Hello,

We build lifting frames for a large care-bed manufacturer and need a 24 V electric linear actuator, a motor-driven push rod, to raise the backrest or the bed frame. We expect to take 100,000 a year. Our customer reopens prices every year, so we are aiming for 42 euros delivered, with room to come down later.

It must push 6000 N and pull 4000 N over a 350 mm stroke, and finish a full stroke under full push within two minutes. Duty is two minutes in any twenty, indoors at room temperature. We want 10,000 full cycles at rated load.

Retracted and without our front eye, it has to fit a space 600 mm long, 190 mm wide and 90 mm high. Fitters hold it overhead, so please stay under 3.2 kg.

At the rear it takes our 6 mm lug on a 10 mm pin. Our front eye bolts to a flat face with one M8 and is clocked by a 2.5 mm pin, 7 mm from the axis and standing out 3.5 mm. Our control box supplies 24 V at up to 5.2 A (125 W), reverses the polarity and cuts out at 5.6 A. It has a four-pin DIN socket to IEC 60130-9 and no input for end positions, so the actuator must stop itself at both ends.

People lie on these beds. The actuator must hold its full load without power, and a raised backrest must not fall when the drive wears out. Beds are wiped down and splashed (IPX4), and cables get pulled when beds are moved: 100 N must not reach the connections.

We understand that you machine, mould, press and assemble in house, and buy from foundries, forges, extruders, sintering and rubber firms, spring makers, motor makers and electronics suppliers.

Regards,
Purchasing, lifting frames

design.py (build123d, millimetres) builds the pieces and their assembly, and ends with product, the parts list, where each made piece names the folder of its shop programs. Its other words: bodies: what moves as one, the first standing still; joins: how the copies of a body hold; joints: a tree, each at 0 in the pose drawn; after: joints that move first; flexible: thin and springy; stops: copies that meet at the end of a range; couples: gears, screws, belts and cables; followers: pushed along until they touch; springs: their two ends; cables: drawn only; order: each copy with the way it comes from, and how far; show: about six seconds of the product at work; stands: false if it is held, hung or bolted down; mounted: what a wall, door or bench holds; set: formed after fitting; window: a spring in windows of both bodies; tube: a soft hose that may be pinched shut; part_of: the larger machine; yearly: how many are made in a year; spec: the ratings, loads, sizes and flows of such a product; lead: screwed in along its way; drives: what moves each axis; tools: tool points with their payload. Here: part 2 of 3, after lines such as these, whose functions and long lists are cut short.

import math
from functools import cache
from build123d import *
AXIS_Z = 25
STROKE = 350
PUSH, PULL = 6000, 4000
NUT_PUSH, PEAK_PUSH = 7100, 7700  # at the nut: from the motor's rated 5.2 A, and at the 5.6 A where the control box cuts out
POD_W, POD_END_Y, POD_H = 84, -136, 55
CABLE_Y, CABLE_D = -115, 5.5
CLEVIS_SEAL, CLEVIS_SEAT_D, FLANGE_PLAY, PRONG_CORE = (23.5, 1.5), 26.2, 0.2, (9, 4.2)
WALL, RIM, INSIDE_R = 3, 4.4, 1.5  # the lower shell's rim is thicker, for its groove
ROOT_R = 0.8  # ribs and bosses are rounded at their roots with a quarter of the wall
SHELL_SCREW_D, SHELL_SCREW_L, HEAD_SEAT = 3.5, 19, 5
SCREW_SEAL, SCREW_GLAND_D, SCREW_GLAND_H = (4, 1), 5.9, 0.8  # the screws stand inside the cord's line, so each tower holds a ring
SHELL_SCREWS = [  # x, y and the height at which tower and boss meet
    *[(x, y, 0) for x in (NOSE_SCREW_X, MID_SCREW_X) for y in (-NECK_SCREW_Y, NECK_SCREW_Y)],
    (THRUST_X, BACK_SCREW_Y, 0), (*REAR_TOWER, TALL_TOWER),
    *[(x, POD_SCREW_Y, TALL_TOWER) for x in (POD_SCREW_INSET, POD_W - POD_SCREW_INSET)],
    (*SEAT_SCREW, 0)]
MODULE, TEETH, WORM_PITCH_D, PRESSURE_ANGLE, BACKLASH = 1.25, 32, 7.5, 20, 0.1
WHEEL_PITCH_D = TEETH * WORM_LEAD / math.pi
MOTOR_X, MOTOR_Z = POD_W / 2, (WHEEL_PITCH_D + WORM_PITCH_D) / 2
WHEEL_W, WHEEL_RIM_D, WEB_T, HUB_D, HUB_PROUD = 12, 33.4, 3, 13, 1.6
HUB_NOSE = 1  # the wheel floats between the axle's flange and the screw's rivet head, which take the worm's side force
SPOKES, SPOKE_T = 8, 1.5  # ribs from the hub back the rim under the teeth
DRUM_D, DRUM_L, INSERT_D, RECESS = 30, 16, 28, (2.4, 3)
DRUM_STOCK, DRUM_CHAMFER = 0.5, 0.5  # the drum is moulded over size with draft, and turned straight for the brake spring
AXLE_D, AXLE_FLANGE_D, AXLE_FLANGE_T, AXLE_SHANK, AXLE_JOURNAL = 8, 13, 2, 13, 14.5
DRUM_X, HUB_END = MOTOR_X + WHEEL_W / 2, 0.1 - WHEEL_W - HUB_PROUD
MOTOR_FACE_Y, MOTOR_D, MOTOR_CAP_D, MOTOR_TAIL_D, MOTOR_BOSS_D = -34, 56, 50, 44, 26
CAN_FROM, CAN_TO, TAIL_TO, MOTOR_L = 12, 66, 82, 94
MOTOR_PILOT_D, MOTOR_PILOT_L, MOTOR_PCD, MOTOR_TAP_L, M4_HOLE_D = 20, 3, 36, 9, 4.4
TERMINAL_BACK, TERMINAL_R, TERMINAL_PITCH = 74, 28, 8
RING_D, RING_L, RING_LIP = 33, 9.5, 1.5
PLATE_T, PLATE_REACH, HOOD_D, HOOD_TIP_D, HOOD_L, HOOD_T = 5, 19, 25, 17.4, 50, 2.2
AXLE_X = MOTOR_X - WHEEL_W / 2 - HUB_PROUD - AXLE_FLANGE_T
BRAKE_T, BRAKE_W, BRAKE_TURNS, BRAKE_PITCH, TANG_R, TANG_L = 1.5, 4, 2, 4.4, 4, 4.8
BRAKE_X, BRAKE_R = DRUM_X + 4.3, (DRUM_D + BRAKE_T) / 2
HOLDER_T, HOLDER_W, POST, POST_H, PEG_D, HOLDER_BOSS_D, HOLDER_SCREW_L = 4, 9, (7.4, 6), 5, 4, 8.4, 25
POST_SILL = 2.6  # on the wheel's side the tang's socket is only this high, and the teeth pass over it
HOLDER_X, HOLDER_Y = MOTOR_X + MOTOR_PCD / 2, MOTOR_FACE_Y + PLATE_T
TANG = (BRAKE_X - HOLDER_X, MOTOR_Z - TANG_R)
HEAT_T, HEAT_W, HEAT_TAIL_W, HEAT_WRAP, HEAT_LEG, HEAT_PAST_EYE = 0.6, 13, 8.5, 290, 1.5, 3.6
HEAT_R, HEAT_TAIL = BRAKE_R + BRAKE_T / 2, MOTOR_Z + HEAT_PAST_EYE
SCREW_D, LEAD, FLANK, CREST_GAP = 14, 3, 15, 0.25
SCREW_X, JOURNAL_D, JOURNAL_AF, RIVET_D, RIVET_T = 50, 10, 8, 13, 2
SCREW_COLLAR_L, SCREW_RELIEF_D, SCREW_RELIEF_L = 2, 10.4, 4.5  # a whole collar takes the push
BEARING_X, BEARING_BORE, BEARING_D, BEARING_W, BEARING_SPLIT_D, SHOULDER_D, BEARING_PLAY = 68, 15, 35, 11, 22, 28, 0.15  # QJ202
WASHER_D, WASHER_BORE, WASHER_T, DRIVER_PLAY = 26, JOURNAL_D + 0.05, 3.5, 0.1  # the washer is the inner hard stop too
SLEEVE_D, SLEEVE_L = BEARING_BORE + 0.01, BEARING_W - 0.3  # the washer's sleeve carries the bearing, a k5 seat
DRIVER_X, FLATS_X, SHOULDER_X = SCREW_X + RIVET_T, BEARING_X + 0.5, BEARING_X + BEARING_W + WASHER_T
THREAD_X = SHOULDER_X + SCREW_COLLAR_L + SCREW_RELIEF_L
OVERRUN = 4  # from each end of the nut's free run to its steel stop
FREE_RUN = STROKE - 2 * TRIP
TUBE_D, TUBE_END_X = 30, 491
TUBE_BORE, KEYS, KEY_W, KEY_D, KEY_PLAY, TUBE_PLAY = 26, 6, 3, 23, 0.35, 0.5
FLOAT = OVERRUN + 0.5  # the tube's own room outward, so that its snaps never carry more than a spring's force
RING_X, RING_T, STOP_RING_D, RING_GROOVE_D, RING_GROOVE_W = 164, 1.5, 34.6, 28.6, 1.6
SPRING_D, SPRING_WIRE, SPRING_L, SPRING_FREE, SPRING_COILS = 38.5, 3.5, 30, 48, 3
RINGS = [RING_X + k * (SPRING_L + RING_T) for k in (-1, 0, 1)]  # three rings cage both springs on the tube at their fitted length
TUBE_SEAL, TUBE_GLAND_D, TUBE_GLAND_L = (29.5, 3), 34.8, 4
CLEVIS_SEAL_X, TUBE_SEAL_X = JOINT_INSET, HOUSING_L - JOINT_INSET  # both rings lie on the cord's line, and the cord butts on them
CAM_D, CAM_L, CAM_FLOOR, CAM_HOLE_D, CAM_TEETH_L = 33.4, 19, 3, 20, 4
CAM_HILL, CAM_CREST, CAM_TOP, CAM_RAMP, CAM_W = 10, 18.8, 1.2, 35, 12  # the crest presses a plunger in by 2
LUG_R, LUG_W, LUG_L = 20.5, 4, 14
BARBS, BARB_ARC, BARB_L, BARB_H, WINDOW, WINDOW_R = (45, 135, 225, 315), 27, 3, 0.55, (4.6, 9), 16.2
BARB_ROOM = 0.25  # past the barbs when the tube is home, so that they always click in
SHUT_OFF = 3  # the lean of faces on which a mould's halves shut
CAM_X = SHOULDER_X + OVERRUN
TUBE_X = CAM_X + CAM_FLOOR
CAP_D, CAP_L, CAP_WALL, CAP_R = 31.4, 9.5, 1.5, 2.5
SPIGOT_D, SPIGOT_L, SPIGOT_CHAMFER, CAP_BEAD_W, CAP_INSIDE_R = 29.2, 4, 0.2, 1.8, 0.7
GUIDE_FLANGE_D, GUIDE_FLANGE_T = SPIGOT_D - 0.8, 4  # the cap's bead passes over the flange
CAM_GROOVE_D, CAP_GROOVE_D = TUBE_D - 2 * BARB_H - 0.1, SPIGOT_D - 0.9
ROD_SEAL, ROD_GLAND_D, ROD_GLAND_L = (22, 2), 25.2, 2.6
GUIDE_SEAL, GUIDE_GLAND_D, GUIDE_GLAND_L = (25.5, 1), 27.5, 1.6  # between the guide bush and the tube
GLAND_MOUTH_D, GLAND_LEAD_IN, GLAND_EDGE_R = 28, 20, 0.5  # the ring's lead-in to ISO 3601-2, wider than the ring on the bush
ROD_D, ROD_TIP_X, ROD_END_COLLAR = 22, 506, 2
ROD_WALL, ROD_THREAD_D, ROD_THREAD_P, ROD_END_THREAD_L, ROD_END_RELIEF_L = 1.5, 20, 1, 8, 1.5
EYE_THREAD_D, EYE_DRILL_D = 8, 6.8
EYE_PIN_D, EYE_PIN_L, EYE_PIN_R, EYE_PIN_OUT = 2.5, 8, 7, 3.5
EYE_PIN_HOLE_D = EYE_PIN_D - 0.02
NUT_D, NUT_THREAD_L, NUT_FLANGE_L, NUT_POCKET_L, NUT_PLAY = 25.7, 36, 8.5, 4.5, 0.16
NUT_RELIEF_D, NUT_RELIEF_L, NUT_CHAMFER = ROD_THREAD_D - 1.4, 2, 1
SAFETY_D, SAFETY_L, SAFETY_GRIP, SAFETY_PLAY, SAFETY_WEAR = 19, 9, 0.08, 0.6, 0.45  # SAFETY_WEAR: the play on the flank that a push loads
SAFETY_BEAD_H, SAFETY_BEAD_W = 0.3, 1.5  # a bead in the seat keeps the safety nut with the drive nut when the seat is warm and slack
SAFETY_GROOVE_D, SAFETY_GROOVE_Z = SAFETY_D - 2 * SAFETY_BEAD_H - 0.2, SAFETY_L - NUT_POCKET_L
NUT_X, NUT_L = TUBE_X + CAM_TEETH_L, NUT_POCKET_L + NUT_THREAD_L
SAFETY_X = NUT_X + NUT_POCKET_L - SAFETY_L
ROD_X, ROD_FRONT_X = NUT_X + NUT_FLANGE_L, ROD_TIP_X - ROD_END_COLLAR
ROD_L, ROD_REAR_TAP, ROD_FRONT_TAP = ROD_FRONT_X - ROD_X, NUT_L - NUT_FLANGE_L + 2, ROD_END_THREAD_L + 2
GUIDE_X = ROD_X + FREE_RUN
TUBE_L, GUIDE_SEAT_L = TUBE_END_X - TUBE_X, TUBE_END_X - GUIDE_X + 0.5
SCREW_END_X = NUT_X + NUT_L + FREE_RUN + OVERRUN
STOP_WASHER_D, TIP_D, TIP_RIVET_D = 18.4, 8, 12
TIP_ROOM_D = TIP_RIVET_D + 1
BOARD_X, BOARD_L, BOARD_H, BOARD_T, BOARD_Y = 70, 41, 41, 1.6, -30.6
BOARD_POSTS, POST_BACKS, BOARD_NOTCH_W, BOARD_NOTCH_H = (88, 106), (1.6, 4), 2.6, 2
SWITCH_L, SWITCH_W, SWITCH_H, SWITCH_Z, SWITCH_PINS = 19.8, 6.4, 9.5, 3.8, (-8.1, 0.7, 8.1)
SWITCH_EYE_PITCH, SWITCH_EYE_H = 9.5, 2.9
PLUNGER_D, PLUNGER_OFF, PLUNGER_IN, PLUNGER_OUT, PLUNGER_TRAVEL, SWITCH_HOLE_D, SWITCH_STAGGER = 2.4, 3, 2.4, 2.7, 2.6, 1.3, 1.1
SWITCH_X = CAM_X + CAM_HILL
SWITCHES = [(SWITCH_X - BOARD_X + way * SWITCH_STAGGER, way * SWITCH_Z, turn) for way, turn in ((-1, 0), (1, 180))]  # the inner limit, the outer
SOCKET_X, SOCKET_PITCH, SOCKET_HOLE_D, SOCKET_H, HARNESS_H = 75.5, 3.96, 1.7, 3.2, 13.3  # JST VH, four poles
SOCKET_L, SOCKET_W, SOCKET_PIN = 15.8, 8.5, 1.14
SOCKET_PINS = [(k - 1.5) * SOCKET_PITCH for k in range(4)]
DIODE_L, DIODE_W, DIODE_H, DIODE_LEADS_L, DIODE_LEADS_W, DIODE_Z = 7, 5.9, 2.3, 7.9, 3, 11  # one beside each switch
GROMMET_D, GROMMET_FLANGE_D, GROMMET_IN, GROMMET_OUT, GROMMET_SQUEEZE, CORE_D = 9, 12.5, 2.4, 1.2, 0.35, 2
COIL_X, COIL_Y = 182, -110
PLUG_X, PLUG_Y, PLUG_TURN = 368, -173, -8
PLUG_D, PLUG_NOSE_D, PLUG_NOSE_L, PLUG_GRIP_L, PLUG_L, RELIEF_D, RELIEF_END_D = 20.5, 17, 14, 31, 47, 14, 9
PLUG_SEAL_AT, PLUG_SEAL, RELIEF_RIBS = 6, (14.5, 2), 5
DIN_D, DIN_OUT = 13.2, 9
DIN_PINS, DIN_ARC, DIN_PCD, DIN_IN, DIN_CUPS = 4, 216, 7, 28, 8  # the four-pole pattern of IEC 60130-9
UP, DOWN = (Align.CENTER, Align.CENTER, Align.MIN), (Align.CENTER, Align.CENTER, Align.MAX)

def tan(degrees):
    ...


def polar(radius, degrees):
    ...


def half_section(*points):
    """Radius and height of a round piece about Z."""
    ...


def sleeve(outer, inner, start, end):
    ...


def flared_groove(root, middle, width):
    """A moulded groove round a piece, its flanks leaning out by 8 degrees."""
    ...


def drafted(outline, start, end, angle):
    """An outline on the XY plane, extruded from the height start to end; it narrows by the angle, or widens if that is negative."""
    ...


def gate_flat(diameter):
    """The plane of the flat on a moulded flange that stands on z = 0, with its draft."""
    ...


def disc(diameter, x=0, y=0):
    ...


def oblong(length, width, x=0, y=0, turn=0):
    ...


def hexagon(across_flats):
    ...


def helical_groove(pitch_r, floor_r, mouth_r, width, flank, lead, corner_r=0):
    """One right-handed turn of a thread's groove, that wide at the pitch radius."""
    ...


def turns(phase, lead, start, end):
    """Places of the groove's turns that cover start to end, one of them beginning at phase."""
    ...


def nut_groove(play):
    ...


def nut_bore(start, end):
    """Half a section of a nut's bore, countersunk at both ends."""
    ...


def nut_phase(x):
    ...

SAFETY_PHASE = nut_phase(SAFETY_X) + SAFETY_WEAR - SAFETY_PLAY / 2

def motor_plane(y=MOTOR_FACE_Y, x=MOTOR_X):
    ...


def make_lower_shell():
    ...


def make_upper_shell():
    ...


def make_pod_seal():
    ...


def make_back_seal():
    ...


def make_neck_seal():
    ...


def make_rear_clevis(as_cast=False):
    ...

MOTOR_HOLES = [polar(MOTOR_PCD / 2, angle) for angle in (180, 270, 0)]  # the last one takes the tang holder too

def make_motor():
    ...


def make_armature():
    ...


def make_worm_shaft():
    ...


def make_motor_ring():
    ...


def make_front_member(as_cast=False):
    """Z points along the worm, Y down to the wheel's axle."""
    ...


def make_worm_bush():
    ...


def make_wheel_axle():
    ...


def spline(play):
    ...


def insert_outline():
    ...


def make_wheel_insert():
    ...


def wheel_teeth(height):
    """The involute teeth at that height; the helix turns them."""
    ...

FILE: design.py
def make_worm_wheel(as_moulded=False):
    """z = 0 where the drum begins."""
    hub, rim, rear = HUB_D / 2, WHEEL_RIM_D / 2, HUB_END
    with BuildPart() as wheel:
        if as_moulded:
            add(drafted(disc(WHEEL_PITCH_D + 2 * MODULE + 0.06), 0, -WHEEL_W, 0.55))
            add(drafted(disc(DRUM_D + DRUM_STOCK), 0, DRUM_L, 0.55))
        else:
            loft([wheel_teeth(height) for height in (-WHEEL_W, -WHEEL_W / 2, 0)])
            Cylinder(DRUM_D / 2, DRUM_L, align=UP)
            chamfer(wheel.edges().sort_by(Axis.Z)[-1], DRUM_CHAMFER)
        add(drafted(insert_outline(), 0, DRUM_L, 1), mode=Mode.SUBTRACT)
        revolve(half_section((0, -WHEEL_W), (rim, -WHEEL_W), (rim - 0.15, -WEB_T - 1), (rim - 1.2, -WEB_T), (0, -WEB_T)), Axis.Z, mode=Mode.SUBTRACT)
        with PolarLocations(0, SPOKES // 2, angular_range=180):
            add(drafted(oblong(WHEEL_RIM_D + 1, SPOKE_T), -WEB_T, 1 - WHEEL_W, 0.55))
        revolve(half_section((0, rear), (hub, rear), (hub + 0.2, -WEB_T - 1), (hub + 1.2, -WEB_T), (hub, 0), (hub - 0.1, HUB_NOSE),
                             (0, HUB_NOSE)), Axis.Z)
        if as_moulded:
            add(drafted(disc(AXLE_D - 0.4), rear, HUB_NOSE, 0.55), mode=Mode.SUBTRACT)
        else:
            revolve(sleeve(AXLE_D, 0, rear, HUB_NOSE), Axis.Z, mode=Mode.SUBTRACT)
    return wheel.part


def make_brake_spring():
    """Right-handed from its tang, so that extending unwinds it and a load that runs back winds it tight."""
    bend_y = -BRAKE_R - TANG_R
    with BuildPart() as spring:
        with BuildLine() as wire:
            Line((-TANG_R, bend_y - TANG_L), (-TANG_R, bend_y))
            RadiusArc((-TANG_R, bend_y), (0, -BRAKE_R), TANG_R)
        with BuildSketch(Plane.XZ.offset(TANG_L - bend_y)), Locations((-TANG_R, 0)):
            Rectangle(BRAKE_T, BRAKE_W)
        sweep(path=wire.line)
        with BuildLine() as coil:
            add(Rot(0, 0, -90) * Edge.make_helix(BRAKE_PITCH, BRAKE_PITCH * BRAKE_TURNS, BRAKE_R))
        with BuildSketch(Plane.YZ), Locations((-BRAKE_R, 0)):
            Rectangle(BRAKE_T, BRAKE_W)
        sweep(path=coil.line, is_frenet=True)
    return spring.part


def make_heat_collar():
    """z = 0 at the eye of its tail."""
    with BuildPart() as collar:
        with BuildSketch(Plane.YZ), Locations((-HEAT_R, HEAT_PAST_EYE)):
            Rectangle(HEAT_T, HEAT_W, align=Align.MAX)
        revolve(axis=Axis.Z, revolution_arc=HEAT_WRAP)
        extrude(collar.faces().filter_by(GeomType.PLANE).sort_by(Axis.X)[0], amount=HEAT_LEG)
        with BuildSketch(Plane.XZ.offset(HEAT_R)):
            with Locations((0, HEAT_PAST_EYE)):
                Rectangle(HEAT_TAIL, HEAT_TAIL_W, align=Align.MAX)
            with Locations((-MOTOR_Z, 0)):
                Circle(M4_HOLE_D / 2, mode=Mode.SUBTRACT)
        extrude(amount=HEAT_T)
    return collar.part


HOLDER_H = -HOLDER_Y - HEAT_R - HEAT_T


def holder_core():
    return drafted(disc(M4_HOLE_D), HOLDER_H, 0, -1.5)


def make_tang_holder():
    """About its screw: a boss under the collar's tail, a socket for the tang, and under that a peg into the front member."""
    with BuildSketch() as foot:
        SlotArc(Edge.make_line((0, 0), TANG), HOLDER_W)
    with BuildSketch() as post, Locations(TANG):
        RectangleRounded(*POST, 1.5)
    with BuildPart() as holder:
        add(drafted(foot.sketch, 0, HOLDER_T, 2))
        add(drafted(disc(HOLDER_BOSS_D), HOLDER_T, HOLDER_H, 1.5))
        add(drafted(disc(PEG_D, *TANG), 0, 1 - PLATE_T, 2))
        add(drafted(post.sketch, HOLDER_T, HOLDER_T + POST_H, 2))
        add(drafted(oblong(BRAKE_W + 0.2, BRAKE_T + 0.1, *TANG), HOLDER_T, HOLDER_T + POST_H, -2.5), mode=Mode.SUBTRACT)
        add(drafted(oblong(BRAKE_W, HOLDER_W, TANG[0] - BRAKE_W, TANG[1]), HOLDER_T + POST_SILL, HOLDER_T + POST_H, -2), mode=Mode.SUBTRACT)
        add(holder_core(), mode=Mode.SUBTRACT)
    return holder.part


# ---------------------------------------------------------------- screw, nut and rod

def double_d(play):
    with BuildSketch() as section:
        Circle((JOURNAL_D + play) / 2)
        Rectangle(2 * JOURNAL_D, JOURNAL_AF + play, mode=Mode.INTERSECT)
    return section.sketch


RIVET_TAIL, TIP_TAIL = math.pi / 4 * RIVET_D ** 2 * RIVET_T / double_d(0).area, (TIP_RIVET_D / TIP_D) ** 2 * RIVET_T


@cache
def screw_thread():
    start, end, r = THREAD_X - SCREW_X, SCREW_END_X - SCREW_X, SCREW_D / 2
    groove = helical_groove(r - LEAD / 4, r - LEAD / 2 - CREST_GAP, r + 0.3, LEAD / 2, FLANK, LEAD)
    with BuildPart() as thread:
        revolve(half_section((0, start), (r, start), (r, end - 2), (r - 2, end), (0, end)), Axis.Z)
        with Locations(*turns(start, LEAD, start, end)):
            add(groove, mode=Mode.SUBTRACT)
    return thread.part


def make_lead_screw(riveted=True):
    flats_to, shoulder, thread, end = FLATS_X - SCREW_X, SHOULDER_X - SCREW_X, THREAD_X - SCREW_X, SCREW_END_X - SCREW_X
    with BuildPart() as screw:
        extrude(Pos(0, 0, flats_to) * double_d(0), amount=RIVET_T - flats_to - (0 if riveted else RIVET_TAIL))
        revolve(sleeve(JOURNAL_D, 0, flats_to, shoulder), Axis.Z)
        revolve(sleeve(SCREW_D, 0, shoulder, shoulder + SCREW_COLLAR_L), Axis.Z)
        revolve(sleeve(SCREW_RELIEF_D, 0, shoulder + SCREW_COLLAR_L, thread), Axis.Z)
        add(screw_thread())
        revolve(sleeve(TIP_D, 0, end, end + WASHER_T + (0 if riveted else TIP_TAIL)), Axis.Z)
        if riveted:
            Cylinder(RIVET_D / 2, RIVET_T, align=UP)
            with Locations((0, 0, end + WASHER_T)):
                Cylinder(TIP_RIVET_D / 2, RIVET_T, align=UP)
    return screw.part


def make_spline_driver():
    with BuildPart() as driver:
        extrude(spline(0), amount=BEARING_X - DRIVER_X)
        extrude(double_d(DRIVER_PLAY), amount=BEARING_X - DRIVER_X, mode=Mode.SUBTRACT)
    return driver.part


def make_thrust_washer(stock=0):
    """z = 0 at the face that bears on the inner ring; the sleeve reaches back into the ring's bore."""
    bore, r = WASHER_BORE / 2, SLEEVE_D / 2 + stock
    with BuildPart() as washer:
        revolve(sleeve(WASHER_D, WASHER_BORE, 0, WASHER_T), Axis.Z)
        revolve(half_section((bore, 0), (bore, -SLEEVE_L), (SLEEVE_D / 2 - 0.5, -SLEEVE_L), (r, 0.5 + stock - SLEEVE_L), (r, 0)), Axis.Z)
    return washer.part


def make_stop_washer():
    with BuildPart() as washer:
        revolve(sleeve(STOP_WASHER_D, TIP_D + 0.1, 0, WASHER_T), Axis.Z)
    return washer.part


def make_bearing_inner_ring():
    with BuildPart() as ring:
        revolve(sleeve(BEARING_SPLIT_D, BEARING_BORE, 0, BEARING_W), Axis.Z)
        chamfer(ring.edges().filter_by(GeomType.CIRCLE).sort_by(SortBy.RADIUS)[:2], 0.5)
    return ring.part


def make_bearing_outer_ring():
    with BuildPart() as ring:
        revolve(sleeve(BEARING_D, BEARING_SPLIT_D + 0.1, 0, BEARING_W), Axis.Z)
        chamfer(ring.edges().filter_by(GeomType.CIRCLE).sort_by(SortBy.RADIUS)[2:], 0.5)
        for start in (0, BEARING_W - 0.5):  # balls and cage lie under the faces
            revolve(sleeve(SHOULDER_D, BEARING_SPLIT_D, start, start + 0.5), Axis.Z, mode=Mode.SUBTRACT)
    return ring.part


def keyed_round(diameter, play):
    """A round outline with the outer tube's six ribs taken out of it."""
    with BuildSketch() as outline:
        Circle(diameter / 2)
        with PolarLocations((KEY_D - play) / 2, KEYS, start_angle=180 / KEYS):
            Rectangle(3, KEY_W + play, align=(Align.MIN, Align.CENTER), mode=Mode.SUBTRACT)
    return outline.sketch


def make_drive_nut():
    r, relief = ROD_THREAD_D / 2, NUT_RELIEF_D / 2
    with BuildPart() as nut:
        revolve(half_section((0, NUT_POCKET_L), (relief, NUT_POCKET_L), (relief, NUT_FLANGE_L + NUT_RELIEF_L), (r, NUT_FLANGE_L + NUT_RELIEF_L),
                             (r, NUT_L - 0.8), (r - 0.8, NUT_L), (0, NUT_L)), Axis.Z)
        revolve(nut_bore(NUT_POCKET_L, NUT_L), Axis.Z, mode=Mode.SUBTRACT)
        with Locations(*turns(nut_phase(NUT_X), LEAD, NUT_POCKET_L, NUT_L)):
            add(nut_groove(NUT_PLAY), mode=Mode.SUBTRACT)
        add(nut_flange(NUT_RELIEF_D - 1))
    return nut.part


def nut_flange(bore):
    seat, crest = (SAFETY_D - SAFETY_GRIP) / 2, SAFETY_D / 2 - SAFETY_BEAD_H
    with BuildPart() as flange:
        add(drafted(keyed_round(NUT_D, KEY_PLAY), 0, NUT_FLANGE_L, 0.5))
        split(bisect_by=gate_flat(NUT_D), keep=Keep.BOTTOM)
        revolve(half_section((0, 0), (SAFETY_D / 2 + 0.1, 0), (crest, SAFETY_BEAD_W - 0.7), (crest, SAFETY_BEAD_W - 0.35),
                             (seat, SAFETY_BEAD_W - 0.1), (seat, NUT_POCKET_L), (0, NUT_POCKET_L)), Axis.Z, mode=Mode.SUBTRACT)
        Cylinder(bore / 2, NUT_FLANGE_L, align=UP, mode=Mode.SUBTRACT)
    return flange.part


def make_safety_nut():
    with BuildPart() as nut:
        Cylinder(SAFETY_D / 2, SAFETY_L, align=UP)
        chamfer(nut.edges().sort_by(Axis.Z)[-1], 0.3)
        revolve(sleeve(SAFETY_D + 1, SAFETY_GROOVE_D, SAFETY_GROOVE_Z, SAFETY_GROOVE_Z + SAFETY_BEAD_W), Axis.Z, mode=Mode.SUBTRACT)
        revolve(nut_bore(0, SAFETY_L), Axis.Z, mode=Mode.SUBTRACT)
        with Locations(*turns(SAFETY_PHASE, LEAD, 0, SAFETY_L)):
            add(nut_groove(SAFETY_PLAY), mode=Mode.SUBTRACT)
    return nut.part


def make_rod():
    with BuildPart() as rod:
        revolve(sleeve(ROD_D, ROD_D - 2 * ROD_WALL, 0, ROD_L), Axis.Z)
        chamfer(rod.edges().filter_by(GeomType.CIRCLE).sort_by(SortBy.RADIUS)[2:], 0.3)
        for start, end in ((0, ROD_REAR_TAP), (ROD_L - ROD_FRONT_TAP, ROD_L)):
            revolve(sleeve(ROD_THREAD_D, 0, start, end), Axis.Z, mode=Mode.SUBTRACT)
    return rod.part


def make_rod_end():
    r, thread, relief, rear = ROD_D / 2, ROD_THREAD_D / 2, NUT_RELIEF_D / 2, -ROD_END_THREAD_L
    with BuildPart() as end:
        revolve(half_section((0, rear), (thread - 0.6, rear), (thread, rear + 0.6), (thread, -ROD_END_RELIEF_L), (relief, -ROD_END_RELIEF_L),
                             (relief, 0), (r, 0), (r, ROD_END_COLLAR - 0.5), (r - 0.5, ROD_END_COLLAR), (0, ROD_END_COLLAR)), Axis.Z)
        revolve(sleeve(TIP_ROOM_D, 0, rear, rear + RIVET_T), Axis.Z, mode=Mode.SUBTRACT)
        with Locations((0, 0, ROD_END_COLLAR)):
            Hole(EYE_THREAD_D / 2)
        with Locations((-EYE_PIN_R, 0, ROD_END_COLLAR)):
            Hole(EYE_PIN_HOLE_D / 2, EYE_PIN_L - EYE_PIN_OUT)
    return end.part


# ---------------------------------------------------------------- outer tube


def tube_bore():
    return keyed_round(TUBE_BORE, 0)


CAM_GROOVE = (CAM_HILL - CAM_FLOOR - BARB_ROOM, CAM_HILL - CAM_FLOOR + BARB_L)
RING_GROOVES = [x - TUBE_X - (RING_GROOVE_W - RING_T) / 2 for x in RINGS]
GLAND_LEAD_IN_L = (GLAND_MOUTH_D - GUIDE_GLAND_D) / 2 / tan(GLAND_LEAD_IN)


def guide_gland():
    """The gland for the bush's O-ring with its lead-in; z = 0 at the tube's end."""
    r = GUIDE_GLAND_D / 2
    with BuildSketch(Plane.XZ) as gland:
        Polygon((0, -GUIDE_GLAND_L), (r, -GUIDE_GLAND_L), (r, -GLAND_LEAD_IN_L), (GLAND_MOUTH_D / 2, 0), (0, 0), align=None)
        fillet(gland.vertices().group_by(Axis.Y)[1], GLAND_EDGE_R)
    return gland.sketch


def make_outer_tube():
    spigot = TUBE_L - SPIGOT_L
    with BuildPart() as tube:
        Cylinder(TUBE_D / 2, TUBE_L, align=UP)
        extrude(tube_bore(), amount=TUBE_L, mode=Mode.SUBTRACT)
        chamfer(tube.edges().filter_by(GeomType.CIRCLE).group_by(Axis.Z)[0].sort_by(SortBy.RADIUS)[-1], 0.5)
        for root, start, end in ((CAM_GROOVE_D, *CAM_GROOVE), *[(RING_GROOVE_D, z, z + RING_GROOVE_W) for z in RING_GROOVES],
                                 (SPIGOT_D, spigot, TUBE_L), (CAP_GROOVE_D, spigot, spigot + CAP_BEAD_W)):
            revolve(sleeve(TUBE_D + 1, root, start, end), Axis.Z, mode=Mode.SUBTRACT)
        revolve(sleeve(TUBE_BORE, 0, TUBE_L - GUIDE_SEAT_L, TUBE_L), Axis.Z, mode=Mode.SUBTRACT)
        revolve(Pos(0, 0, TUBE_L) * guide_gland(), Axis.Z, mode=Mode.SUBTRACT)
        chamfer(tube.edges().group_by(Axis.Z)[-1].sort_by(SortBy.RADIUS)[-1], SPIGOT_CHAMFER)
    return tube.part


def cam_windows():
    """The windows under the four barbs, through which the mould forms their catches."""
    return [drafted(oblong(*WINDOW, *polar(WINDOW_R, angle), angle), CAM_HILL, 0, -SHUT_OFF) for angle in BARBS]


def make_switch_cam():
    """Rear stop for the nut, key to the housing and cam for both switches."""
    r, top, half = CAM_D / 2, CAM_TOP / 2, LUG_L / 2
    hill = [(-TUBE_D / 2, top + (CAM_CREST - TUBE_D / 2) / tan(CAM_RAMP)), (-CAM_CREST, top)]
    with BuildPart() as track:
        with BuildSketch(Plane.YZ), Locations((0, CAM_HILL)):
            Polygon(*hill, *[(y, -z) for y, z in hill[::-1]], align=None)
        extrude(amount=CAM_W, both=True)
        add(Part() + [drafted(oblong(CAM_W, 2 * CAM_D), CAM_HILL, CAM_HILL + way * half, 0.5) for way in (-1, 1)], mode=Mode.INTERSECT)
    bore, catch = TUBE_D / 2 + 0.04, TUBE_D / 2 - BARB_H
    with BuildPart() as barb:
        revolve(half_section((catch, CAM_HILL), (bore + 0.5, CAM_HILL), (bore + 0.5, CAM_HILL + BARB_L), (bore + 0.1, CAM_HILL + BARB_L),
                             (catch + 0.02, CAM_HILL + 1)), Axis.Z, BARB_ARC)
    with BuildPart() as lugs:  # their front edges clear the rounded corners of the shells' pockets
        add([drafted(oblong(2 * LUG_R, LUG_W), CAM_HILL, CAM_HILL + way * half, 0.5) for way in (-1, 1)])
        fillet(lugs.edges().filter_by(Axis.X).group_by(Axis.Z)[-1], ROOT_R)
    with BuildPart() as cam:
        revolve(half_section((0, 0), (r - 0.2, 0), (r, CAM_HILL), (r - 0.1, CAM_L), (0, CAM_L)), Axis.Z)
        add(lugs.part)
        add(track.part)
        revolve(half_section((0, CAM_FLOOR), (bore, CAM_FLOOR), (bore + 0.13, CAM_L - 1), (bore + 0.5, CAM_L), (0, CAM_L)), Axis.Z,
                mode=Mode.SUBTRACT)
        add(cam_windows(), mode=Mode.SUBTRACT)
        with PolarLocations(0, len(BARBS), start_angle=BARBS[0] - BARB_ARC / 2):
            add(barb.part)
        add(drafted(keyed_round(TUBE_BORE - 0.3, KEY_PLAY), CAM_FLOOR, CAM_FLOOR + CAM_TEETH_L, 0.5))
        revolve(half_section((0, 0), (CAM_HOLE_D / 2, 0), (CAM_HOLE_D / 2 + 0.15, CAM_FLOOR + CAM_TEETH_L), (0, CAM_FLOOR + CAM_TEETH_L)), Axis.Z,
                mode=Mode.SUBTRACT)
    return cam.part


def make_stop_ring():
    with BuildPart() as ring:
        with BuildSketch():
            Circle(STOP_RING_D / 2)
            Circle(RING_GROOVE_D / 2, mode=Mode.SUBTRACT)
            Rectangle(STOP_RING_D, 4, align=(Align.MIN, Align.CENTER), mode=Mode.SUBTRACT)
        extrude(amount=RING_T)
    return ring.part

def make_tube_spring():
    with BuildPart() as spring:
        revolve(sleeve(SPRING_D, SPRING_D - 2 * SPRING_WIRE, 0, SPRING_L), Axis.Z)
    return spring.part


def make_guide_bush():
    """z = 0 at the tube's end; the rear end stops the nut."""
    length, r, bore, flange = TUBE_END_X - GUIDE_X, TUBE_BORE / 2 - 0.04, ROD_D / 2 + 0.12, GUIDE_FLANGE_D / 2
    lean, floor = length * tan(0.5), GUIDE_FLANGE_T - ROD_GLAND_L
    with BuildPart() as bush:
        revolve(half_section((bore + lean, -length), (r - lean, -length), (r, 0), (flange, 0), (flange - 0.1, GUIDE_FLANGE_T),
                             (ROD_GLAND_D / 2, GUIDE_FLANGE_T), (ROD_GLAND_D / 2, floor), (bore, floor)), Axis.Z)
        fillet(bush.edges().group_by(Axis.Z)[-1].sort_by(SortBy.RADIUS)[-1], CAP_INSIDE_R)
        split(bisect_by=gate_flat(GUIDE_FLANGE_D), keep=Keep.BOTTOM)
    return bush.part


def make_end_cap():
    r, inner, floor = CAP_D / 2, SPIGOT_D / 2 + 0.05, CAP_L - CAP_WALL
    with BuildPart() as cap:
        with BuildSketch(Plane.XZ) as section:
            Polygon((inner, 0), (r, 0), (r - 0.1, CAP_L), (ROD_D / 2 + 0.2, CAP_L), (ROD_D / 2 + 0.25, floor), (inner - 0.4, floor),
                    (inner - 0.3, SPIGOT_L + 0.8), (inner, SPIGOT_L + 0.1), (inner + 0.03, CAP_BEAD_W),
                    (inner - 0.4, CAP_BEAD_W - 0.3), (inner - 0.4, 0.9), align=None)
            fillet(section.vertices().sort_by_distance((inner - 0.4, floor))[0], CAP_INSIDE_R)
            fillet(section.vertices().group_by(Axis.Y)[-1].sort_by(Axis.X)[-1], CAP_R)
        revolve(axis=Axis.Z)
    return cap.part


# ---------------------------------------------------------------- electrics


def board_outline():
    edge = [(0, BOARD_H / 2)]
    for x in BOARD_POSTS:
        a, b, floor = x - BOARD_X - BOARD_NOTCH_W / 2, x - BOARD_X + BOARD_NOTCH_W / 2, BOARD_H / 2 - BOARD_NOTCH_H
        edge += [(a, BOARD_H / 2), (a, floor), (b, floor), (b, BOARD_H / 2)]
    edge += [(BOARD_L, BOARD_H / 2)]
    with BuildSketch() as outline:
        Polygon(*[(x, -y) for x, y in edge], *edge[::-1], align=None)
        fillet(outline.vertices(), 0.5)
    return outline.sketch


def make_switch_board():
    with BuildPart() as board:
        extrude(board_outline(), amount=BOARD_T)
        with Locations(*[Pos(x, y) * Rot(0, 0, turn) for x, y, turn in SWITCHES]), Locations(*[(x, 0) for x in SWITCH_PINS]):
            Hole(SWITCH_HOLE_D / 2)
        with Locations(*[(SOCKET_X - BOARD_X, y) for y in SOCKET_PINS]):
            Hole(SOCKET_HOLE_D / 2)
    return board.part


def make_limit_switch():
    with BuildPart() as switch:
        Box(SWITCH_L, SWITCH_W, SWITCH_H, align=UP)
        with Locations((-PLUNGER_OFF, 0, SWITCH_H)):
            Hole(PLUNGER_D / 2 + 0.05, PLUNGER_IN + PLUNGER_TRAVEL + 0.1)
        with Locations(*[(x, 0, -BOARD_T - 1) for x in SWITCH_PINS]):
            Box(0.9, 0.5, BOARD_T + 1, align=UP)
        with Locations(Plane.XZ), Locations(*[(way * SWITCH_EYE_PITCH / 2, SWITCH_EYE_H) for way in (-1, 1)]):
            Cylinder(1.2, SWITCH_W, mode=Mode.SUBTRACT)
    return switch.part


def make_switch_plunger():
    with BuildPart() as plunger:
        with Locations((0, 0, -PLUNGER_IN)):
            Cylinder(PLUNGER_D / 2, PLUNGER_IN + PLUNGER_OUT, align=UP)
        fillet(plunger.edges().sort_by(Axis.Z)[-1], PLUNGER_D / 2 - 0.1)
    return plunger.part


def make_diode():
    """Its two leads fold down round its ends."""
    with BuildPart() as diode:
        Box(DIODE_L, DIODE_W, DIODE_H, align=UP)
        Box(DIODE_LEADS_L, DIODE_LEADS_W, DIODE_H / 2, align=UP)
    return diode.part


def make_board_socket():
    with BuildPart() as socket:
        Box(SOCKET_W, SOCKET_L, SOCKET_H, align=UP)
        with Locations((SOCKET_W / 2 - 0.6, 0, SOCKET_H)):  # the latch wall keys the plug
            Box(1.2, 12, 6.2, align=UP)
        with Locations(*[(0, y, -BOARD_T - 1.5) for y in SOCKET_PINS]):
            Box(SOCKET_PIN, SOCKET_PIN, BOARD_T + 1.5 + SOCKET_H + 7.7, align=UP)
    return socket.part


def make_harness_plug():
    with BuildPart() as plug:
        with Locations((-0.6, 0)):
            Box(SOCKET_W - 1.3, SOCKET_L, HARNESS_H, align=UP)
        with Locations(*[(0, y) for y in SOCKET_PINS]):
            Box(SOCKET_PIN - 0.04, SOCKET_PIN - 0.04, 8, align=UP, mode=Mode.SUBTRACT)
        with Locations(*[(0, y, HARNESS_H) for y in SOCKET_PINS]):
            Hole(CORE_D / 2 + 0.1, 4)
    return plug.part


def make_cable_grommet():
    """Moulded onto the cable, so that its inner flange takes a pull; z = 0 at the pod's outer face."""
    r, flange, bore = GROMMET_D / 2 + GROMMET_SQUEEZE, GROMMET_FLANGE_D / 2, CABLE_D / 2
    with BuildPart() as grommet:
        revolve(half_section((bore, -RIM - GROMMET_IN), (flange - 0.3, -RIM - GROMMET_IN), (flange, -RIM - 0.1), (r, -RIM - 0.1), (r, 0),
                             (flange - 0.5, 0), (flange - 1, GROMMET_OUT), (bore, GROMMET_OUT)), Axis.Z)
    return grommet.part


def din_tail():
    return [(DIN_D / 2, 0), (DIN_D / 2 - 1, -1), (DIN_D / 2 - 1, -PLUG_NOSE_L + 3), (DIN_D / 2, -PLUG_NOSE_L), (DIN_D / 2, -PLUG_NOSE_L - 4),
            (4, -DIN_IN)]


def make_plug_insert():
    """Shell, insulator and pins of a four-pole DIN plug, with the clamp for the cable."""
    with BuildPart() as insert:
        revolve(half_section((0, 0), (DIN_D / 2 - 0.5, 0), (DIN_D / 2 - 0.5, DIN_OUT), (DIN_D / 2, DIN_OUT), *din_tail(),
                             (CABLE_D / 2, -DIN_IN), (CABLE_D / 2, -DIN_CUPS), (0, -DIN_CUPS)), Axis.Z)
        with PolarLocations(DIN_PCD / 2, DIN_PINS, start_angle=270 - DIN_ARC / 2, angular_range=DIN_ARC, endpoint=True):
            Cylinder(0.75, DIN_OUT - 1, align=UP)
        with Locations((0, DIN_D / 2 - 0.9)):  # the key
            Box(2.2, 1.2, DIN_OUT, align=UP)
    return insert.part


def make_plug_body():
    nose, relief_l, seal_half = PLUG_NOSE_D / 2, PLUG_L - PLUG_GRIP_L, PLUG_SEAL[1] * 0.65
    with BuildPart() as body:
        revolve(half_section(*din_tail(), (CABLE_D / 2, -DIN_IN), (CABLE_D / 2, -PLUG_L), (RELIEF_END_D / 2, -PLUG_L + 0.4),
                             (RELIEF_D / 2, -PLUG_GRIP_L), (PLUG_D / 2, -PLUG_NOSE_L - 2.5), (PLUG_D / 2, -PLUG_NOSE_L),
                             (nose, -PLUG_NOSE_L + 0.3), (nose, -1.5), (nose - 1.2, 0)), Axis.Z)
        revolve(flared_groove(PLUG_SEAL[0], -PLUG_SEAL_AT, 2 * seal_half), Axis.Z, mode=Mode.SUBTRACT)
        for k in range(RELIEF_RIBS):
            along = (k + 0.7) / RELIEF_RIBS
            z, outer = -PLUG_L + along * relief_l, RELIEF_END_D + along * (RELIEF_D - RELIEF_END_D)
            revolve(flared_groove(outer - 1.8, z, 1.1), Axis.Z, mode=Mode.SUBTRACT)
    return body.part


# ---------------------------------------------------------------- standard parts

def make_o_ring(bore, cord):
    with BuildPart() as ring:
        Torus((bore + cord) / 2, cord / 2)
    return ring.part


def make_shell_screw():
    r = SHELL_SCREW_D / 2
    with BuildPart() as screw:
        revolve(half_section((0, -SHELL_SCREW_L), (0.35, -SHELL_SCREW_L), (r, -SHELL_SCREW_L + 2.8), (r, 0), (3.3, 0), (3.3, 1.7), (2.25, 2.9),
                             (0, 2.9)), Axis.Z)
        with BuildSketch(Plane.XY.offset(2.9)), PolarLocations(0, 2, angular_range=180):
            Rectangle(3.6, 0.8)
        extrude(amount=-1.5, mode=Mode.SUBTRACT)
    return screw.part


def make_cap_screw(length):
    with BuildPart() as screw:
        revolve(half_section((0, -length), (1.55, -length), (2, -length + 0.5), (2, 0), (3.5, 0), (3.5, 3.6), (3.15, 4), (0, 4)), Axis.Z)
        extrude(Pos(0, 0, 4) * hexagon(3), amount=-2.2, mode=Mode.SUBTRACT)
    return screw.part


def make_eye_pin():
    with BuildPart() as pin:
        Cylinder(EYE_PIN_D / 2, EYE_PIN_L, align=UP)
        chamfer(pin.edges().filter_by(GeomType.CIRCLE), 0.25)
    return pin.part


# ---------------------------------------------------------------- assembly

FLOOR = Pos(0, 0, AXIS_Z)
ON_BOARD = FLOOR * Plane((BOARD_X, BOARD_Y, 0), x_dir=(1, 0, 0), z_dir=(0, 1, 0)).location
ON_SOCKET = ON_BOARD * Pos(SOCKET_X - BOARD_X, 0, 0) * Rot(180, 0, 0)
ON_SWITCHES = [ON_BOARD * Pos(x, y, BOARD_T) * Rot(0, 0, turn) for x, y, turn in SWITCHES]
ON_PLUNGERS = [place * Pos(-PLUNGER_OFF, 0, SWITCH_H) for place in ON_SWITCHES]
ON_DIODES = [ON_BOARD * Pos(SWITCH_X - BOARD_X, way * DIODE_Z, BOARD_T) for way in (-1, 1)]
ON_PLUG = Pos(PLUG_X, PLUG_Y, PLUG_D / 2) * Rot(0, 0, PLUG_TURN) * Rot(0, 90, 0)


def on_screw(x, y=0):
    return FLOOR * Pos(x, y, 0) * Rot(0, 90, 0)


def on_motor(y=MOTOR_FACE_Y, x=MOTOR_X):
    return FLOOR * motor_plane(y, x).location


def at(place, x=0, y=0, z=0):
    return [round(v, 2) for v in (place * Pos(x, y, z)).position]


def coil():
    rings = [(215, 59, 8), (250, 55, 3), (360, 58, 3), (450, 54, 3), (540, 57, 3), (590, 49, 3), (720, 52, 3), (810, 46, 3), (900, 51, 3),
             (945, 44, 4), (990, 43, 7), (1060, 50, 8.5), (1170, 54, 8.5), (1230, 55, 9), (1290, 52, 13.5), (1320, 55, 11)]
    points = []
    for (a0, r0, z0), (a1, r1, z1) in zip(rings, rings[1:]):
        steps = math.ceil((a1 - a0) / 45)
        for k in range(steps):
            angle, radius, z = (u + (v - u) * (k + 1) / steps for u, v in ((a0, a1), (r0, r1), (z0, z1)))
            (x, y), along = polar(radius, angle), polar(1, angle + 90)
            points.append(["frame", [round(COIL_X + x, 1), round(COIL_Y + y, 1), round(z, 1)], [round(along[0], 2), round(along[1], 2), 0]])
    return points


def lead(finish, *points):
    return {"d": CORE_D, "finish": finish, "through": [["frame", list(point), list(way)] for point, way in points]}


PLUG_WAY = [*polar(1, PLUG_TURN), 0]
JACKET_END = POD_W - RIM - GROMMET_IN
HARNESS = [at(ON_SOCKET, 0, y, SOCKET_H + HARNESS_H - 3) for y in SOCKET_PINS]
TERMINALS = [at(on_motor(), TERMINAL_R, way * TERMINAL_PITCH / 2, -TERMINAL_BACK) for way in (1, -1)]
X, Y, BACK, OUT = (1, 0, 0), (0, 1, 0), (-1, 0, 0), (0, -1, 0)
CENTRE = [0, 0, AXIS_Z]
BEARING = "four-point ball bearing QJ202 15x35x11, greased, C 12.7 kN, C0 8.3 kN"
MOTOR = "brushed DC motor 24 V 5.2 A 82 W, 2750 rpm free, 0.40 N m at 1950 rpm, built round the worm shaft"
SWITCH = "long-travel subminiature microswitch 10 A 30 V DC, normally closed, overtravel plunger opens at 0.9 of 2.6 mm"
SEAL_CORD = {"bought": "square sealing cord 1.6 mm", "material": "rubber EPDM", "finish": "black rubber"}
STOP_RINGS = [f"Stop ring-{k + 1}" for k in range(len(RINGS))]
HOUSING = {"material": "PA6-GF30", "finish": "#202024 plastic"}

if __name__ == "__main__":
    shell_screw, motor_screw, tube_spring = make_shell_screw(), make_cap_screw(12), make_tube_spring()
    switch, plunger, screw_seal, stop_ring = make_limit_switch(), make_switch_plunger(), make_o_ring(*SCREW_SEAL), make_stop_ring()
    diode = make_diode()
    assembly = Compound(children=[
        FLOOR * make_lower_shell(),  # Lower shell-1
        FLOOR * make_upper_shell(),  # Upper shell-1
        *[FLOOR * Pos(x, y, z - HEAD_SEAT) * Rot(180, 0, 0) * shell_screw for x, y, z in SHELL_SCREWS],  # Shell screw
        *[FLOOR * Pos(x, y, z - SCREW_GLAND_H / 2) * screw_seal for x, y, z in SHELL_SCREWS],  # Screw O-ring
        FLOOR * make_pod_seal(),  # Pod seal-1
        FLOOR * make_back_seal(),  # Back seal-1
        FLOOR * make_neck_seal(),  # Neck seal-1
        on_screw(0) * make_rear_clevis(),  # Rear clevis-1
        on_screw(CLEVIS_SEAL_X) * make_o_ring(*CLEVIS_SEAL),  # Clevis O-ring-1
        on_motor() * make_motor(),  # Motor-1
        on_motor() * make_armature(),  # Armature-1
        on_motor() * make_worm_shaft(),  # Worm shaft-1
        on_motor(MOTOR_FACE_Y - MOTOR_L - RING_LIP) * make_motor_ring(),  # Motor ring-1
        on_motor() * make_front_member(),  # Front member-1
        *[on_motor(HOLDER_Y) * Pos(*hole) * motor_screw for hole in MOTOR_HOLES[:2]],  # Motor screw
        on_motor(MOTOR_FACE_Y + HOOD_L) * make_worm_bush(),  # Worm bush-1
        on_screw(AXLE_X) * make_wheel_axle(),  # Wheel axle-1
        on_screw(DRUM_X) * make_worm_wheel(),  # Worm wheel-1
        on_screw(DRUM_X) * make_wheel_insert(),  # Wheel insert-1
        on_screw(BRAKE_X) * make_brake_spring(),  # Brake spring-1
        on_screw(HOLDER_X) * make_heat_collar(),  # Heat collar-1
        on_motor(HOLDER_Y, HOLDER_X) * make_tang_holder(),  # Tang holder-1
        on_motor(-HEAT_R, HOLDER_X) * make_cap_screw(HOLDER_SCREW_L),  # Holder screw-1
        on_screw(SCREW_X) * make_lead_screw(),  # Lead screw-1
        on_screw(DRIVER_X) * make_spline_driver(),  # Spline driver-1
        on_screw(BEARING_X) * make_bearing_inner_ring(),  # Bearing inner ring-1
        on_screw(BEARING_X) * make_bearing_outer_ring(),  # Bearing outer ring-1
        on_screw(BEARING_X + BEARING_W) * make_thrust_washer(),  # Thrust washer-1
        on_screw(SCREW_END_X) * make_stop_washer(),  # Stop washer-1
        on_screw(SAFETY_X) * make_safety_nut(),  # Safety nut-1
        on_screw(NUT_X) * make_drive_nut(),  # Drive nut-1
        on_screw(ROD_X) * make_rod(),  # Rod-1
        on_screw(ROD_FRONT_X) * make_rod_end(),  # Rod end-1
        on_screw(ROD_TIP_X + EYE_PIN_OUT - EYE_PIN_L) * Pos(-EYE_PIN_R, 0) * make_eye_pin(),  # Eye pin-1
        on_screw(TUBE_X) * make_outer_tube(),  # Outer tube-1
        on_screw(CAM_X) * make_switch_cam(),  # Switch cam-1
        *[on_screw(x) * stop_ring for x in RINGS],  # Stop ring
        *[on_screw(x + RING_T) * tube_spring for x in RINGS[:2]],  # Tube spring
        on_screw(TUBE_SEAL_X) * make_o_ring(*TUBE_SEAL),  # Tube O-ring-1
        on_screw(TUBE_END_X) * make_guide_bush(),  # Guide bush-1
        on_screw(TUBE_END_X - GUIDE_GLAND_L + GUIDE_SEAL[1] / 2) * make_o_ring(*GUIDE_SEAL),  # Bush O-ring-1
        on_screw(TUBE_END_X + GUIDE_FLANGE_T - ROD_GLAND_L / 2) * make_o_ring(*ROD_SEAL),  # Rod O-ring-1
        on_screw(TUBE_END_X - SPIGOT_L) * make_end_cap(),  # End cap-1
        ON_BOARD * make_switch_board(),  # Switch board-1
        *[place * switch for place in ON_SWITCHES],  # Limit switch
        *[place * plunger for place in ON_PLUNGERS],  # Switch plunger
        *[place * diode for place in ON_DIODES],  # Bypass diode
        ON_SOCKET * make_board_socket(),  # Board socket-1
        ON_SOCKET * Pos(0, 0, SOCKET_H) * make_harness_plug(),  # Harness plug-1
        on_screw(POD_W, CABLE_Y) * make_cable_grommet(),  # Cable grommet-1
        ON_PLUG * make_plug_insert(),  # Plug insert-1
        ON_PLUG * make_plug_body(),  # Plug body-1
        ON_PLUG * Pos(0, 0, -PLUG_SEAL_AT) * make_o_ring(*PLUG_SEAL),  # Plug O-ring-1
    ])

product = {
    "name": "Care-bed linear actuator, 24 V, 6000 N, 350 mm",
    "yearly": 100000,
    "pieces": {
        "Lower shell": {"folder": "lower_shell", **HOUSING},
        "Upper shell": {"folder": "upper_shell", **HOUSING},
        "Shell screw": {"bought": "TAPPING 3.5x19"},
        "Screw O-ring": {"bought": "ORING 4x1", "material": "rubber NBR"},
        "Pod seal": SEAL_CORD,
        "Back seal": SEAL_CORD,
        "Neck seal": SEAL_CORD,
        "Rear clevis": {"folder": "rear_clevis", "material": "zinc", "finish": "zinc"},
        "Clevis O-ring": {"bought": "ORING 23.5x1.5", "material": "rubber NBR"},
        "Motor": {"bought": MOTOR, "material": "steel DC01", "finish": "zinc steel", "grams": 460,
                  "threads": [{"male": False, "d": 4, "pitch": 0.7, "from": [x, y, 0], "to": [x, y, -MOTOR_TAP_L]} for x, y in MOTOR_HOLES]},
        "Armature": {"bought": MOTOR, "material": "electrical steel M400-50A", "finish": "copper", "grams": 280},
        "Worm shaft": {"folder": "worm_shaft", "material": "steel C45", "finish": "steel"},
        "Motor ring": {"folder": "motor_ring", "material": "rubber NBR", "finish": "black rubber"},
        "Front member": {"folder": "front_member", "material": "aluminium A380"},
        "Motor screw": {"bought": "ISO4762 M4x12"},  # with a locking patch on the thread
        "Worm bush": {"bought": "oil-filled sintered bush 4x8x8", "material": "sintered bronze", "finish": "bronze", "grams": 2},
        "Wheel axle": {"folder": "wheel_axle", "material": "cold-heading steel C10C"},
        "Worm wheel": {"folder": "worm_wheel", "material": "acetal (POM)", "finish": "white plastic"},
        "Wheel insert": {"folder": "wheel_insert", "material": "zinc"},
        "Brake spring": {"folder": "brake_spring", "material": "spring steel", "flexible": True},
        "Heat collar": {"folder": "heat_collar", "material": "copper", "flexible": True},
        "Tang holder": {"folder": "tang_holder", "material": "zinc"},
        "Holder screw": {"bought": f"ISO4762 M4x{HOLDER_SCREW_L}"},  # with a locking patch on the thread
        "Lead screw": {"folder": "lead_screw", "material": "steel C45", "finish": "steel", "set": True},
        "Spline driver": {"folder": "spline_driver", "material": "sintered steel"},
        "Bearing inner ring": {"bought": BEARING, "material": "bearing steel 100Cr6", "grams": 17},
        "Bearing outer ring": {"bought": BEARING, "material": "bearing steel 100Cr6", "grams": 40},
        "Thrust washer": {"folder": "thrust_washer", "material": "sintered steel"},
        "Stop washer": {"folder": "stop_washer", "material": "steel C45"},
        "Safety nut": {"folder": "safety_nut", "material": "free-cutting steel 11SMnPb30"},
        "Drive nut": {"folder": "drive_nut", "material": "acetal (POM)", "finish": "white plastic",
                      "threads": [{"male": True, "d": ROD_THREAD_D, "pitch": ROD_THREAD_P, "from": [0, 0, NUT_FLANGE_L + NUT_RELIEF_L],
                                   "to": [0, 0, NUT_L]}]},
        "Rod": {"folder": "rod", "material": "stainless steel 304",  # the tube is bought cold-drawn and polished
                "threads": [{"male": False, "d": ROD_THREAD_D, "pitch": ROD_THREAD_P, "from": [0, 0, start], "to": [0, 0, end]}
                            for start, end in ((0, ROD_REAR_TAP), (ROD_L, ROD_L - ROD_FRONT_TAP))]},
        # the rod end's thread is locked and sealed with compound
        "Rod end": {"folder": "rod_end", "material": "free-cutting steel 11SMnPb30", "finish": "zinc steel",
                    "threads": [{"male": True, "d": ROD_THREAD_D, "pitch": ROD_THREAD_P, "from": [0, 0, -ROD_END_RELIEF_L],
                                 "to": [0, 0, -ROD_END_THREAD_L]}]},
        "Eye pin": {"bought": "ISO2338 2.5x8", "finish": "blackened steel"},
        "Outer tube": {"folder": "outer_tube", "material": "aluminium 6063-T6", "finish": "black paint"},
        "Switch cam": {"folder": "switch_cam", "material": "acetal (POM)", "finish": "white plastic"},
        "Stop ring": {"bought": "lugless circlip 30 x 1.5, for a groove to DIN 471", "material": "spring steel", "finish": "blackened steel",
                      "grams": 4},
        "Tube spring": {"folder": "tube_spring", "material": "spring steel"},
        "Tube O-ring": {"bought": "ORING 29.5x3", "material": "rubber NBR"},
        "Guide bush": {"folder": "guide_bush", "material": "acetal (POM)", "finish": "black plastic"},
        "Bush O-ring": {"bought": "ORING 25.5x1", "material": "rubber NBR"},
        "Rod O-ring": {"bought": "ORING 22x2", "material": "rubber NBR"},
        "End cap": {"folder": "end_cap", "material": "acetal (POM)", "finish": "black plastic"},
        "Switch board": {"folder": "switch_board", "material": "FR4"},
        "Limit switch": {"bought": SWITCH, "material": "PBT-GF30", "finish": "black plastic", "grams": 1.8},
        "Switch plunger": {"bought": SWITCH, "material": "acetal (POM)", "finish": "red plastic", "grams": 0.1},
        # its case is filled epoxy, much like the board
        "Bypass diode": {"bought": "Schottky diode 8 A 60 V, SMC case", "material": "FR4", "finish": "black plastic", "grams": 0.2},
        "Board socket": {"bought": "keyed header JST B4P-VH, 10 A", "material": "PA6", "finish": "white plastic", "grams": 1},
        "Harness plug": {"bought": "keyed crimp plug JST VHR-4N, 10 A", "material": "PA6", "finish": "white plastic", "grams": 2},
        "Cable grommet": {"folder": "cable_grommet", "material": "TPU", "finish": "black rubber"},  # moulded over the cable
        "Plug insert": {"bought": "DIN plug insert, four pins at 216 degrees, two to a pole, 3 A a pin", "material": "brass C260", "finish": "nickel",
                        "grams": 7},
        "Plug body": {"folder": "plug_body", "material": "PVC", "finish": "black plastic"},
        "Plug O-ring": {"bought": "ORING 14.5x2", "material": "rubber NBR"},  # it is squeezed only in the control box's socket
    },
    "bodies": {
        "frame": ["Lower shell-1"],
        "rotor": ["Armature-1", "Worm shaft-1"],
        "screw": ["Lead screw-1", "Thrust washer-1", "Stop washer-1", "Bearing inner ring-1", "Spline driver-1", "Worm wheel-1", "Wheel insert-1"],
        "rod": ["Drive nut-1", "Safety nut-1", "Rod-1", "Rod end-1", "Eye pin-1"],
        "tube": ["Outer tube-1", "Switch cam-1", *STOP_RINGS, "Guide bush-1", "Bush O-ring-1", "Rod O-ring-1", "End cap-1"],
        "inner plunger": ["Switch plunger-1"],
        "outer plunger": ["Switch plunger-2"],
    },
    "joins": [
        ["Worm shaft-1", "Armature-1", "press"], ["Worm bush-1", "Front member-1", "press"], ["Wheel axle-1", "Front member-1", "press"],
        ["Worm wheel-1", "Wheel insert-1", "overmould"], ["Lead screw-1", "Spline driver-1", "stake"], ["Eye pin-1", "Rod end-1", "press"],
        ["Switch cam-1", "Outer tube-1", "snap"], ["End cap-1", "Outer tube-1", "snap"], *[[ring, "Outer tube-1", "snap"] for ring in STOP_RINGS],
        ["Lead screw-1", "Stop washer-1", "stake"], ["Thrust washer-1", "Bearing inner ring-1", "press"], ["Safety nut-1", "Drive nut-1", "press"],
        ["Safety nut-1", "Drive nut-1", "snap"],
        ["Limit switch-1", "Switch board-1", "solder"], ["Limit switch-2", "Switch board-1", "solder"],
        ["Board socket-1", "Switch board-1", "solder"],
        ["Bypass diode-1", "Switch board-1", "solder"], ["Bypass diode-2", "Switch board-1", "solder"],
        ["Harness plug-1", "Board socket-1", "press"],  # its contact springs and its latch hold it, and it can be unplugged
        ["Plug body-1", "Plug insert-1", "overmould"], ["Motor ring-1", "Motor-1", "press"],
    ],
    "joints": [
        {"name": "stroke", "type": "slide", "on": "frame", "moves": "rod", "at": [ROD_FRONT_X, 0, AXIS_Z], "axis": X,
         "range": [0, FREE_RUN + OVERRUN]},
        {"name": "screw", "type": "hinge", "on": "frame", "moves": "screw", "at": [BEARING_X + BEARING_W / 2, 0, AXIS_Z], "axis": X},
        {"name": "motor", "type": "hinge", "on": "frame", "moves": "rotor", "at": at(on_motor()), "axis": Y},
        {"name": "tube float", "type": "slide", "on": "frame", "moves": "tube", "at": [RING_X, 0, AXIS_Z], "axis": X, "range": [-OVERRUN, FLOAT],
         "after": {"stroke": STROKE / 2}},
        *[{"name": f"{end} limit", "type": "slide", "on": "frame", "moves": f"{end} plunger", "at": at(place), "axis": OUT,
           "range": [0, PLUNGER_TRAVEL]} for end, place in zip(("inner", "outer"), ON_PLUNGERS)],
    ],
    "stops": [
        # the cam rides on the tube: the rod takes it 1.5 further in, until a switch opens
        {"joint": "stroke", "at": 0, "between": ["Drive nut-1", "Switch cam-1"]},
        # going out, the nut takes the tube along by the guide bush until a switch opens; if that fails, the motor stalls here
        {"joint": "stroke", "at": FREE_RUN + OVERRUN, "between": ["Drive nut-1", "Stop washer-1"]},
        # if a switch fails, the motor stalls going in at the first of these; going out, the nut meets the stop washer before the second is reached
        {"joint": "tube float", "at": -OVERRUN, "between": ["Switch cam-1", "Thrust washer-1"]},
        {"joint": "tube float", "at": FLOAT, "between": ["Switch cam-1", "Lower shell-1"]},
    ],
    "couples": [  # listed from the rod back: it is the motor that turns the screw, and the screw that moves the rod
        {"follows": "screw", "drive": "stroke", "ratio": -360 / LEAD, "between": ["Lead screw-1", "Drive nut-1"]},
        {"follows": "motor", "drive": "screw", "ratio": TEETH, "between": ["Worm shaft-1", "Worm wheel-1"]},
    ],
    "followers": [
        {"joint": "inner limit", "between": ["Switch plunger-1", "Switch cam-1"], "toward": -1},
        {"joint": "outer limit", "between": ["Switch plunger-2", "Switch cam-1"], "toward": -1},
    ],
    "springs": [  # each is caged with its preload between two rings, and a rib of the shells squeezes it one way only
        {"copy": "Tube spring-1", "from": ["frame", [RING_X - SPRING_L, 0, AXIS_Z]], "to": ["tube", [RING_X, 0, AXIS_Z]], "window": True},
        {"copy": "Tube spring-2", "from": ["frame", [RING_X + RING_T + SPRING_L, 0, AXIS_Z]], "to": ["tube", [RING_X + RING_T, 0, AXIS_Z]],
         "window": True},
    ],
    # the brake is the wrap spring, which needs no current
    "drives": [{"joint": "stroke", "by": ["Motor-1", "Armature-1"], "rated": PUSH, "peak": PEAK_PUSH, "speed": 4.3, "brake": True}],
    "tools": [{"on": "Rod end-1", "at": [ROD_TIP_X, 0, AXIS_Z], "payload_kg": 612}],  # the thrust along the rod, as a mass
    # Supply: one rail, 24 V at 5.2 A, from the bed's control box, which reverses it and cuts it on overcurrent and at the handset's release.
    # DIN plug > brown core > socket pole 1 > outer limit switch > inner limit switch > pole 4 > red lead > motor
    # > black lead > pole 3 > pole 2 > blue core > DIN plug.
    # Each switch is bridged by a diode that lets the rod back away. The brake is mechanical; there is no encoder.
    "cables": [
        {"d": CABLE_D, "finish": "black rubber", "through": [
            ["frame", [JACKET_END, CABLE_Y, AXIS_Z], X], ["frame", [POD_W + 4, CABLE_Y, AXIS_Z], X], ["frame", [112, -123, 14], [0.8, -0.4, -0.45]],
            *coil(),
            ["frame", [200, -167, 8], [1, -0.1, -0.1]], ["frame", [235, -168, 3], [1, 0.05, 0]], ["frame", [285, -164, 4], [1, 0, 0.1]],
            ["frame", at(ON_PLUG, z=-PLUG_L), PLUG_WAY], ["frame", at(ON_PLUG, z=-DIN_CUPS), PLUG_WAY]]},
        lead("brown plastic", ((JACKET_END, CABLE_Y, AXIS_Z - 1.2), BACK), ((69.5, -107.5, AXIS_Z - 4), Y), ((SOCKET_X, -64, HARNESS[0][2]), Y),
             (HARNESS[0], Y)),
        lead("blue plastic", ((JACKET_END, CABLE_Y, AXIS_Z + 1.2), BACK), ((69.5, -107.5, AXIS_Z), Y), ((SOCKET_X, -64, HARNESS[1][2]), Y),
             (HARNESS[1], Y)),
        lead("black plastic", (HARNESS[2], OUT), ((SOCKET_X, -58, HARNESS[2][2]), OUT), ((76, -98, AXIS_Z + 16), (0, -1, 0.3)), (TERMINALS[0], BACK)),
        lead("red plastic", (HARNESS[3], OUT), ((SOCKET_X, -56, HARNESS[3][2]), OUT), ((76, -98, AXIS_Z + 24), (0, -1, 0.3)), (TERMINALS[1], BACK)),
    ],
    "order": [
        {"put": ["Lower shell-1"]},
        {"group": "drive", "steps": [
            {"put": ["Lead screw-1"]},
            {"group": "bearing", "steps": [
                {"put": ["Thrust washer-1"]},
                {"put": ["Bearing inner ring-1", "Bearing outer ring-1"], "from": BACK, "travel": 15}]},
            {"put": ["@bearing"], "from": BACK, "travel": 40},
            {"put": ["Spline driver-1"], "from": BACK, "travel": 25},
            {"put": ["Switch cam-1"], "from": X, "travel": 415},
            {"group": "nuts", "steps": [{"put": ["Drive nut-1"]}, {"put": ["Safety nut-1"], "from": BACK, "travel": 10}]},
            {"put": ["@nuts"], "from": X, "travel": 411, "lead": LEAD, "at": CENTRE},
            {"put": ["Stop washer-1"], "from": X, "travel": 12},
            {"put": ["Rod-1"], "from": X, "travel": 400},
            {"group": "rod end", "steps": [{"put": ["Rod end-1"]}, {"put": ["Eye pin-1"], "from": X, "travel": 8}]},
            {"put": ["@rod end"], "from": X, "travel": 25},
            {"group": "tube", "steps": [
                {"put": ["Outer tube-1"]},
                # a press pushes the last two rings over a sleeve into their grooves, each squeezing the spring before it
                *[{"put": [copy], "from": BACK, "travel": 115}
                  for copy in ("Stop ring-3", "Tube spring-2", "Stop ring-2", "Tube spring-1", "Stop ring-1")],
                {"put": ["Tube O-ring-1"], "from": X, "travel": 250}]},
            {"put": ["@tube"], "from": X, "travel": 430},
            {"group": "guide", "steps": [{"put": ["Guide bush-1"]}, {"put": ["Bush O-ring-1"], "from": BACK, "travel": 45}]},
            {"put": ["@guide"], "from": X, "travel": 60},
            {"put": ["Rod O-ring-1"], "from": X, "travel": 20},
            {"put": ["End cap-1"], "from": X, "travel": 25},
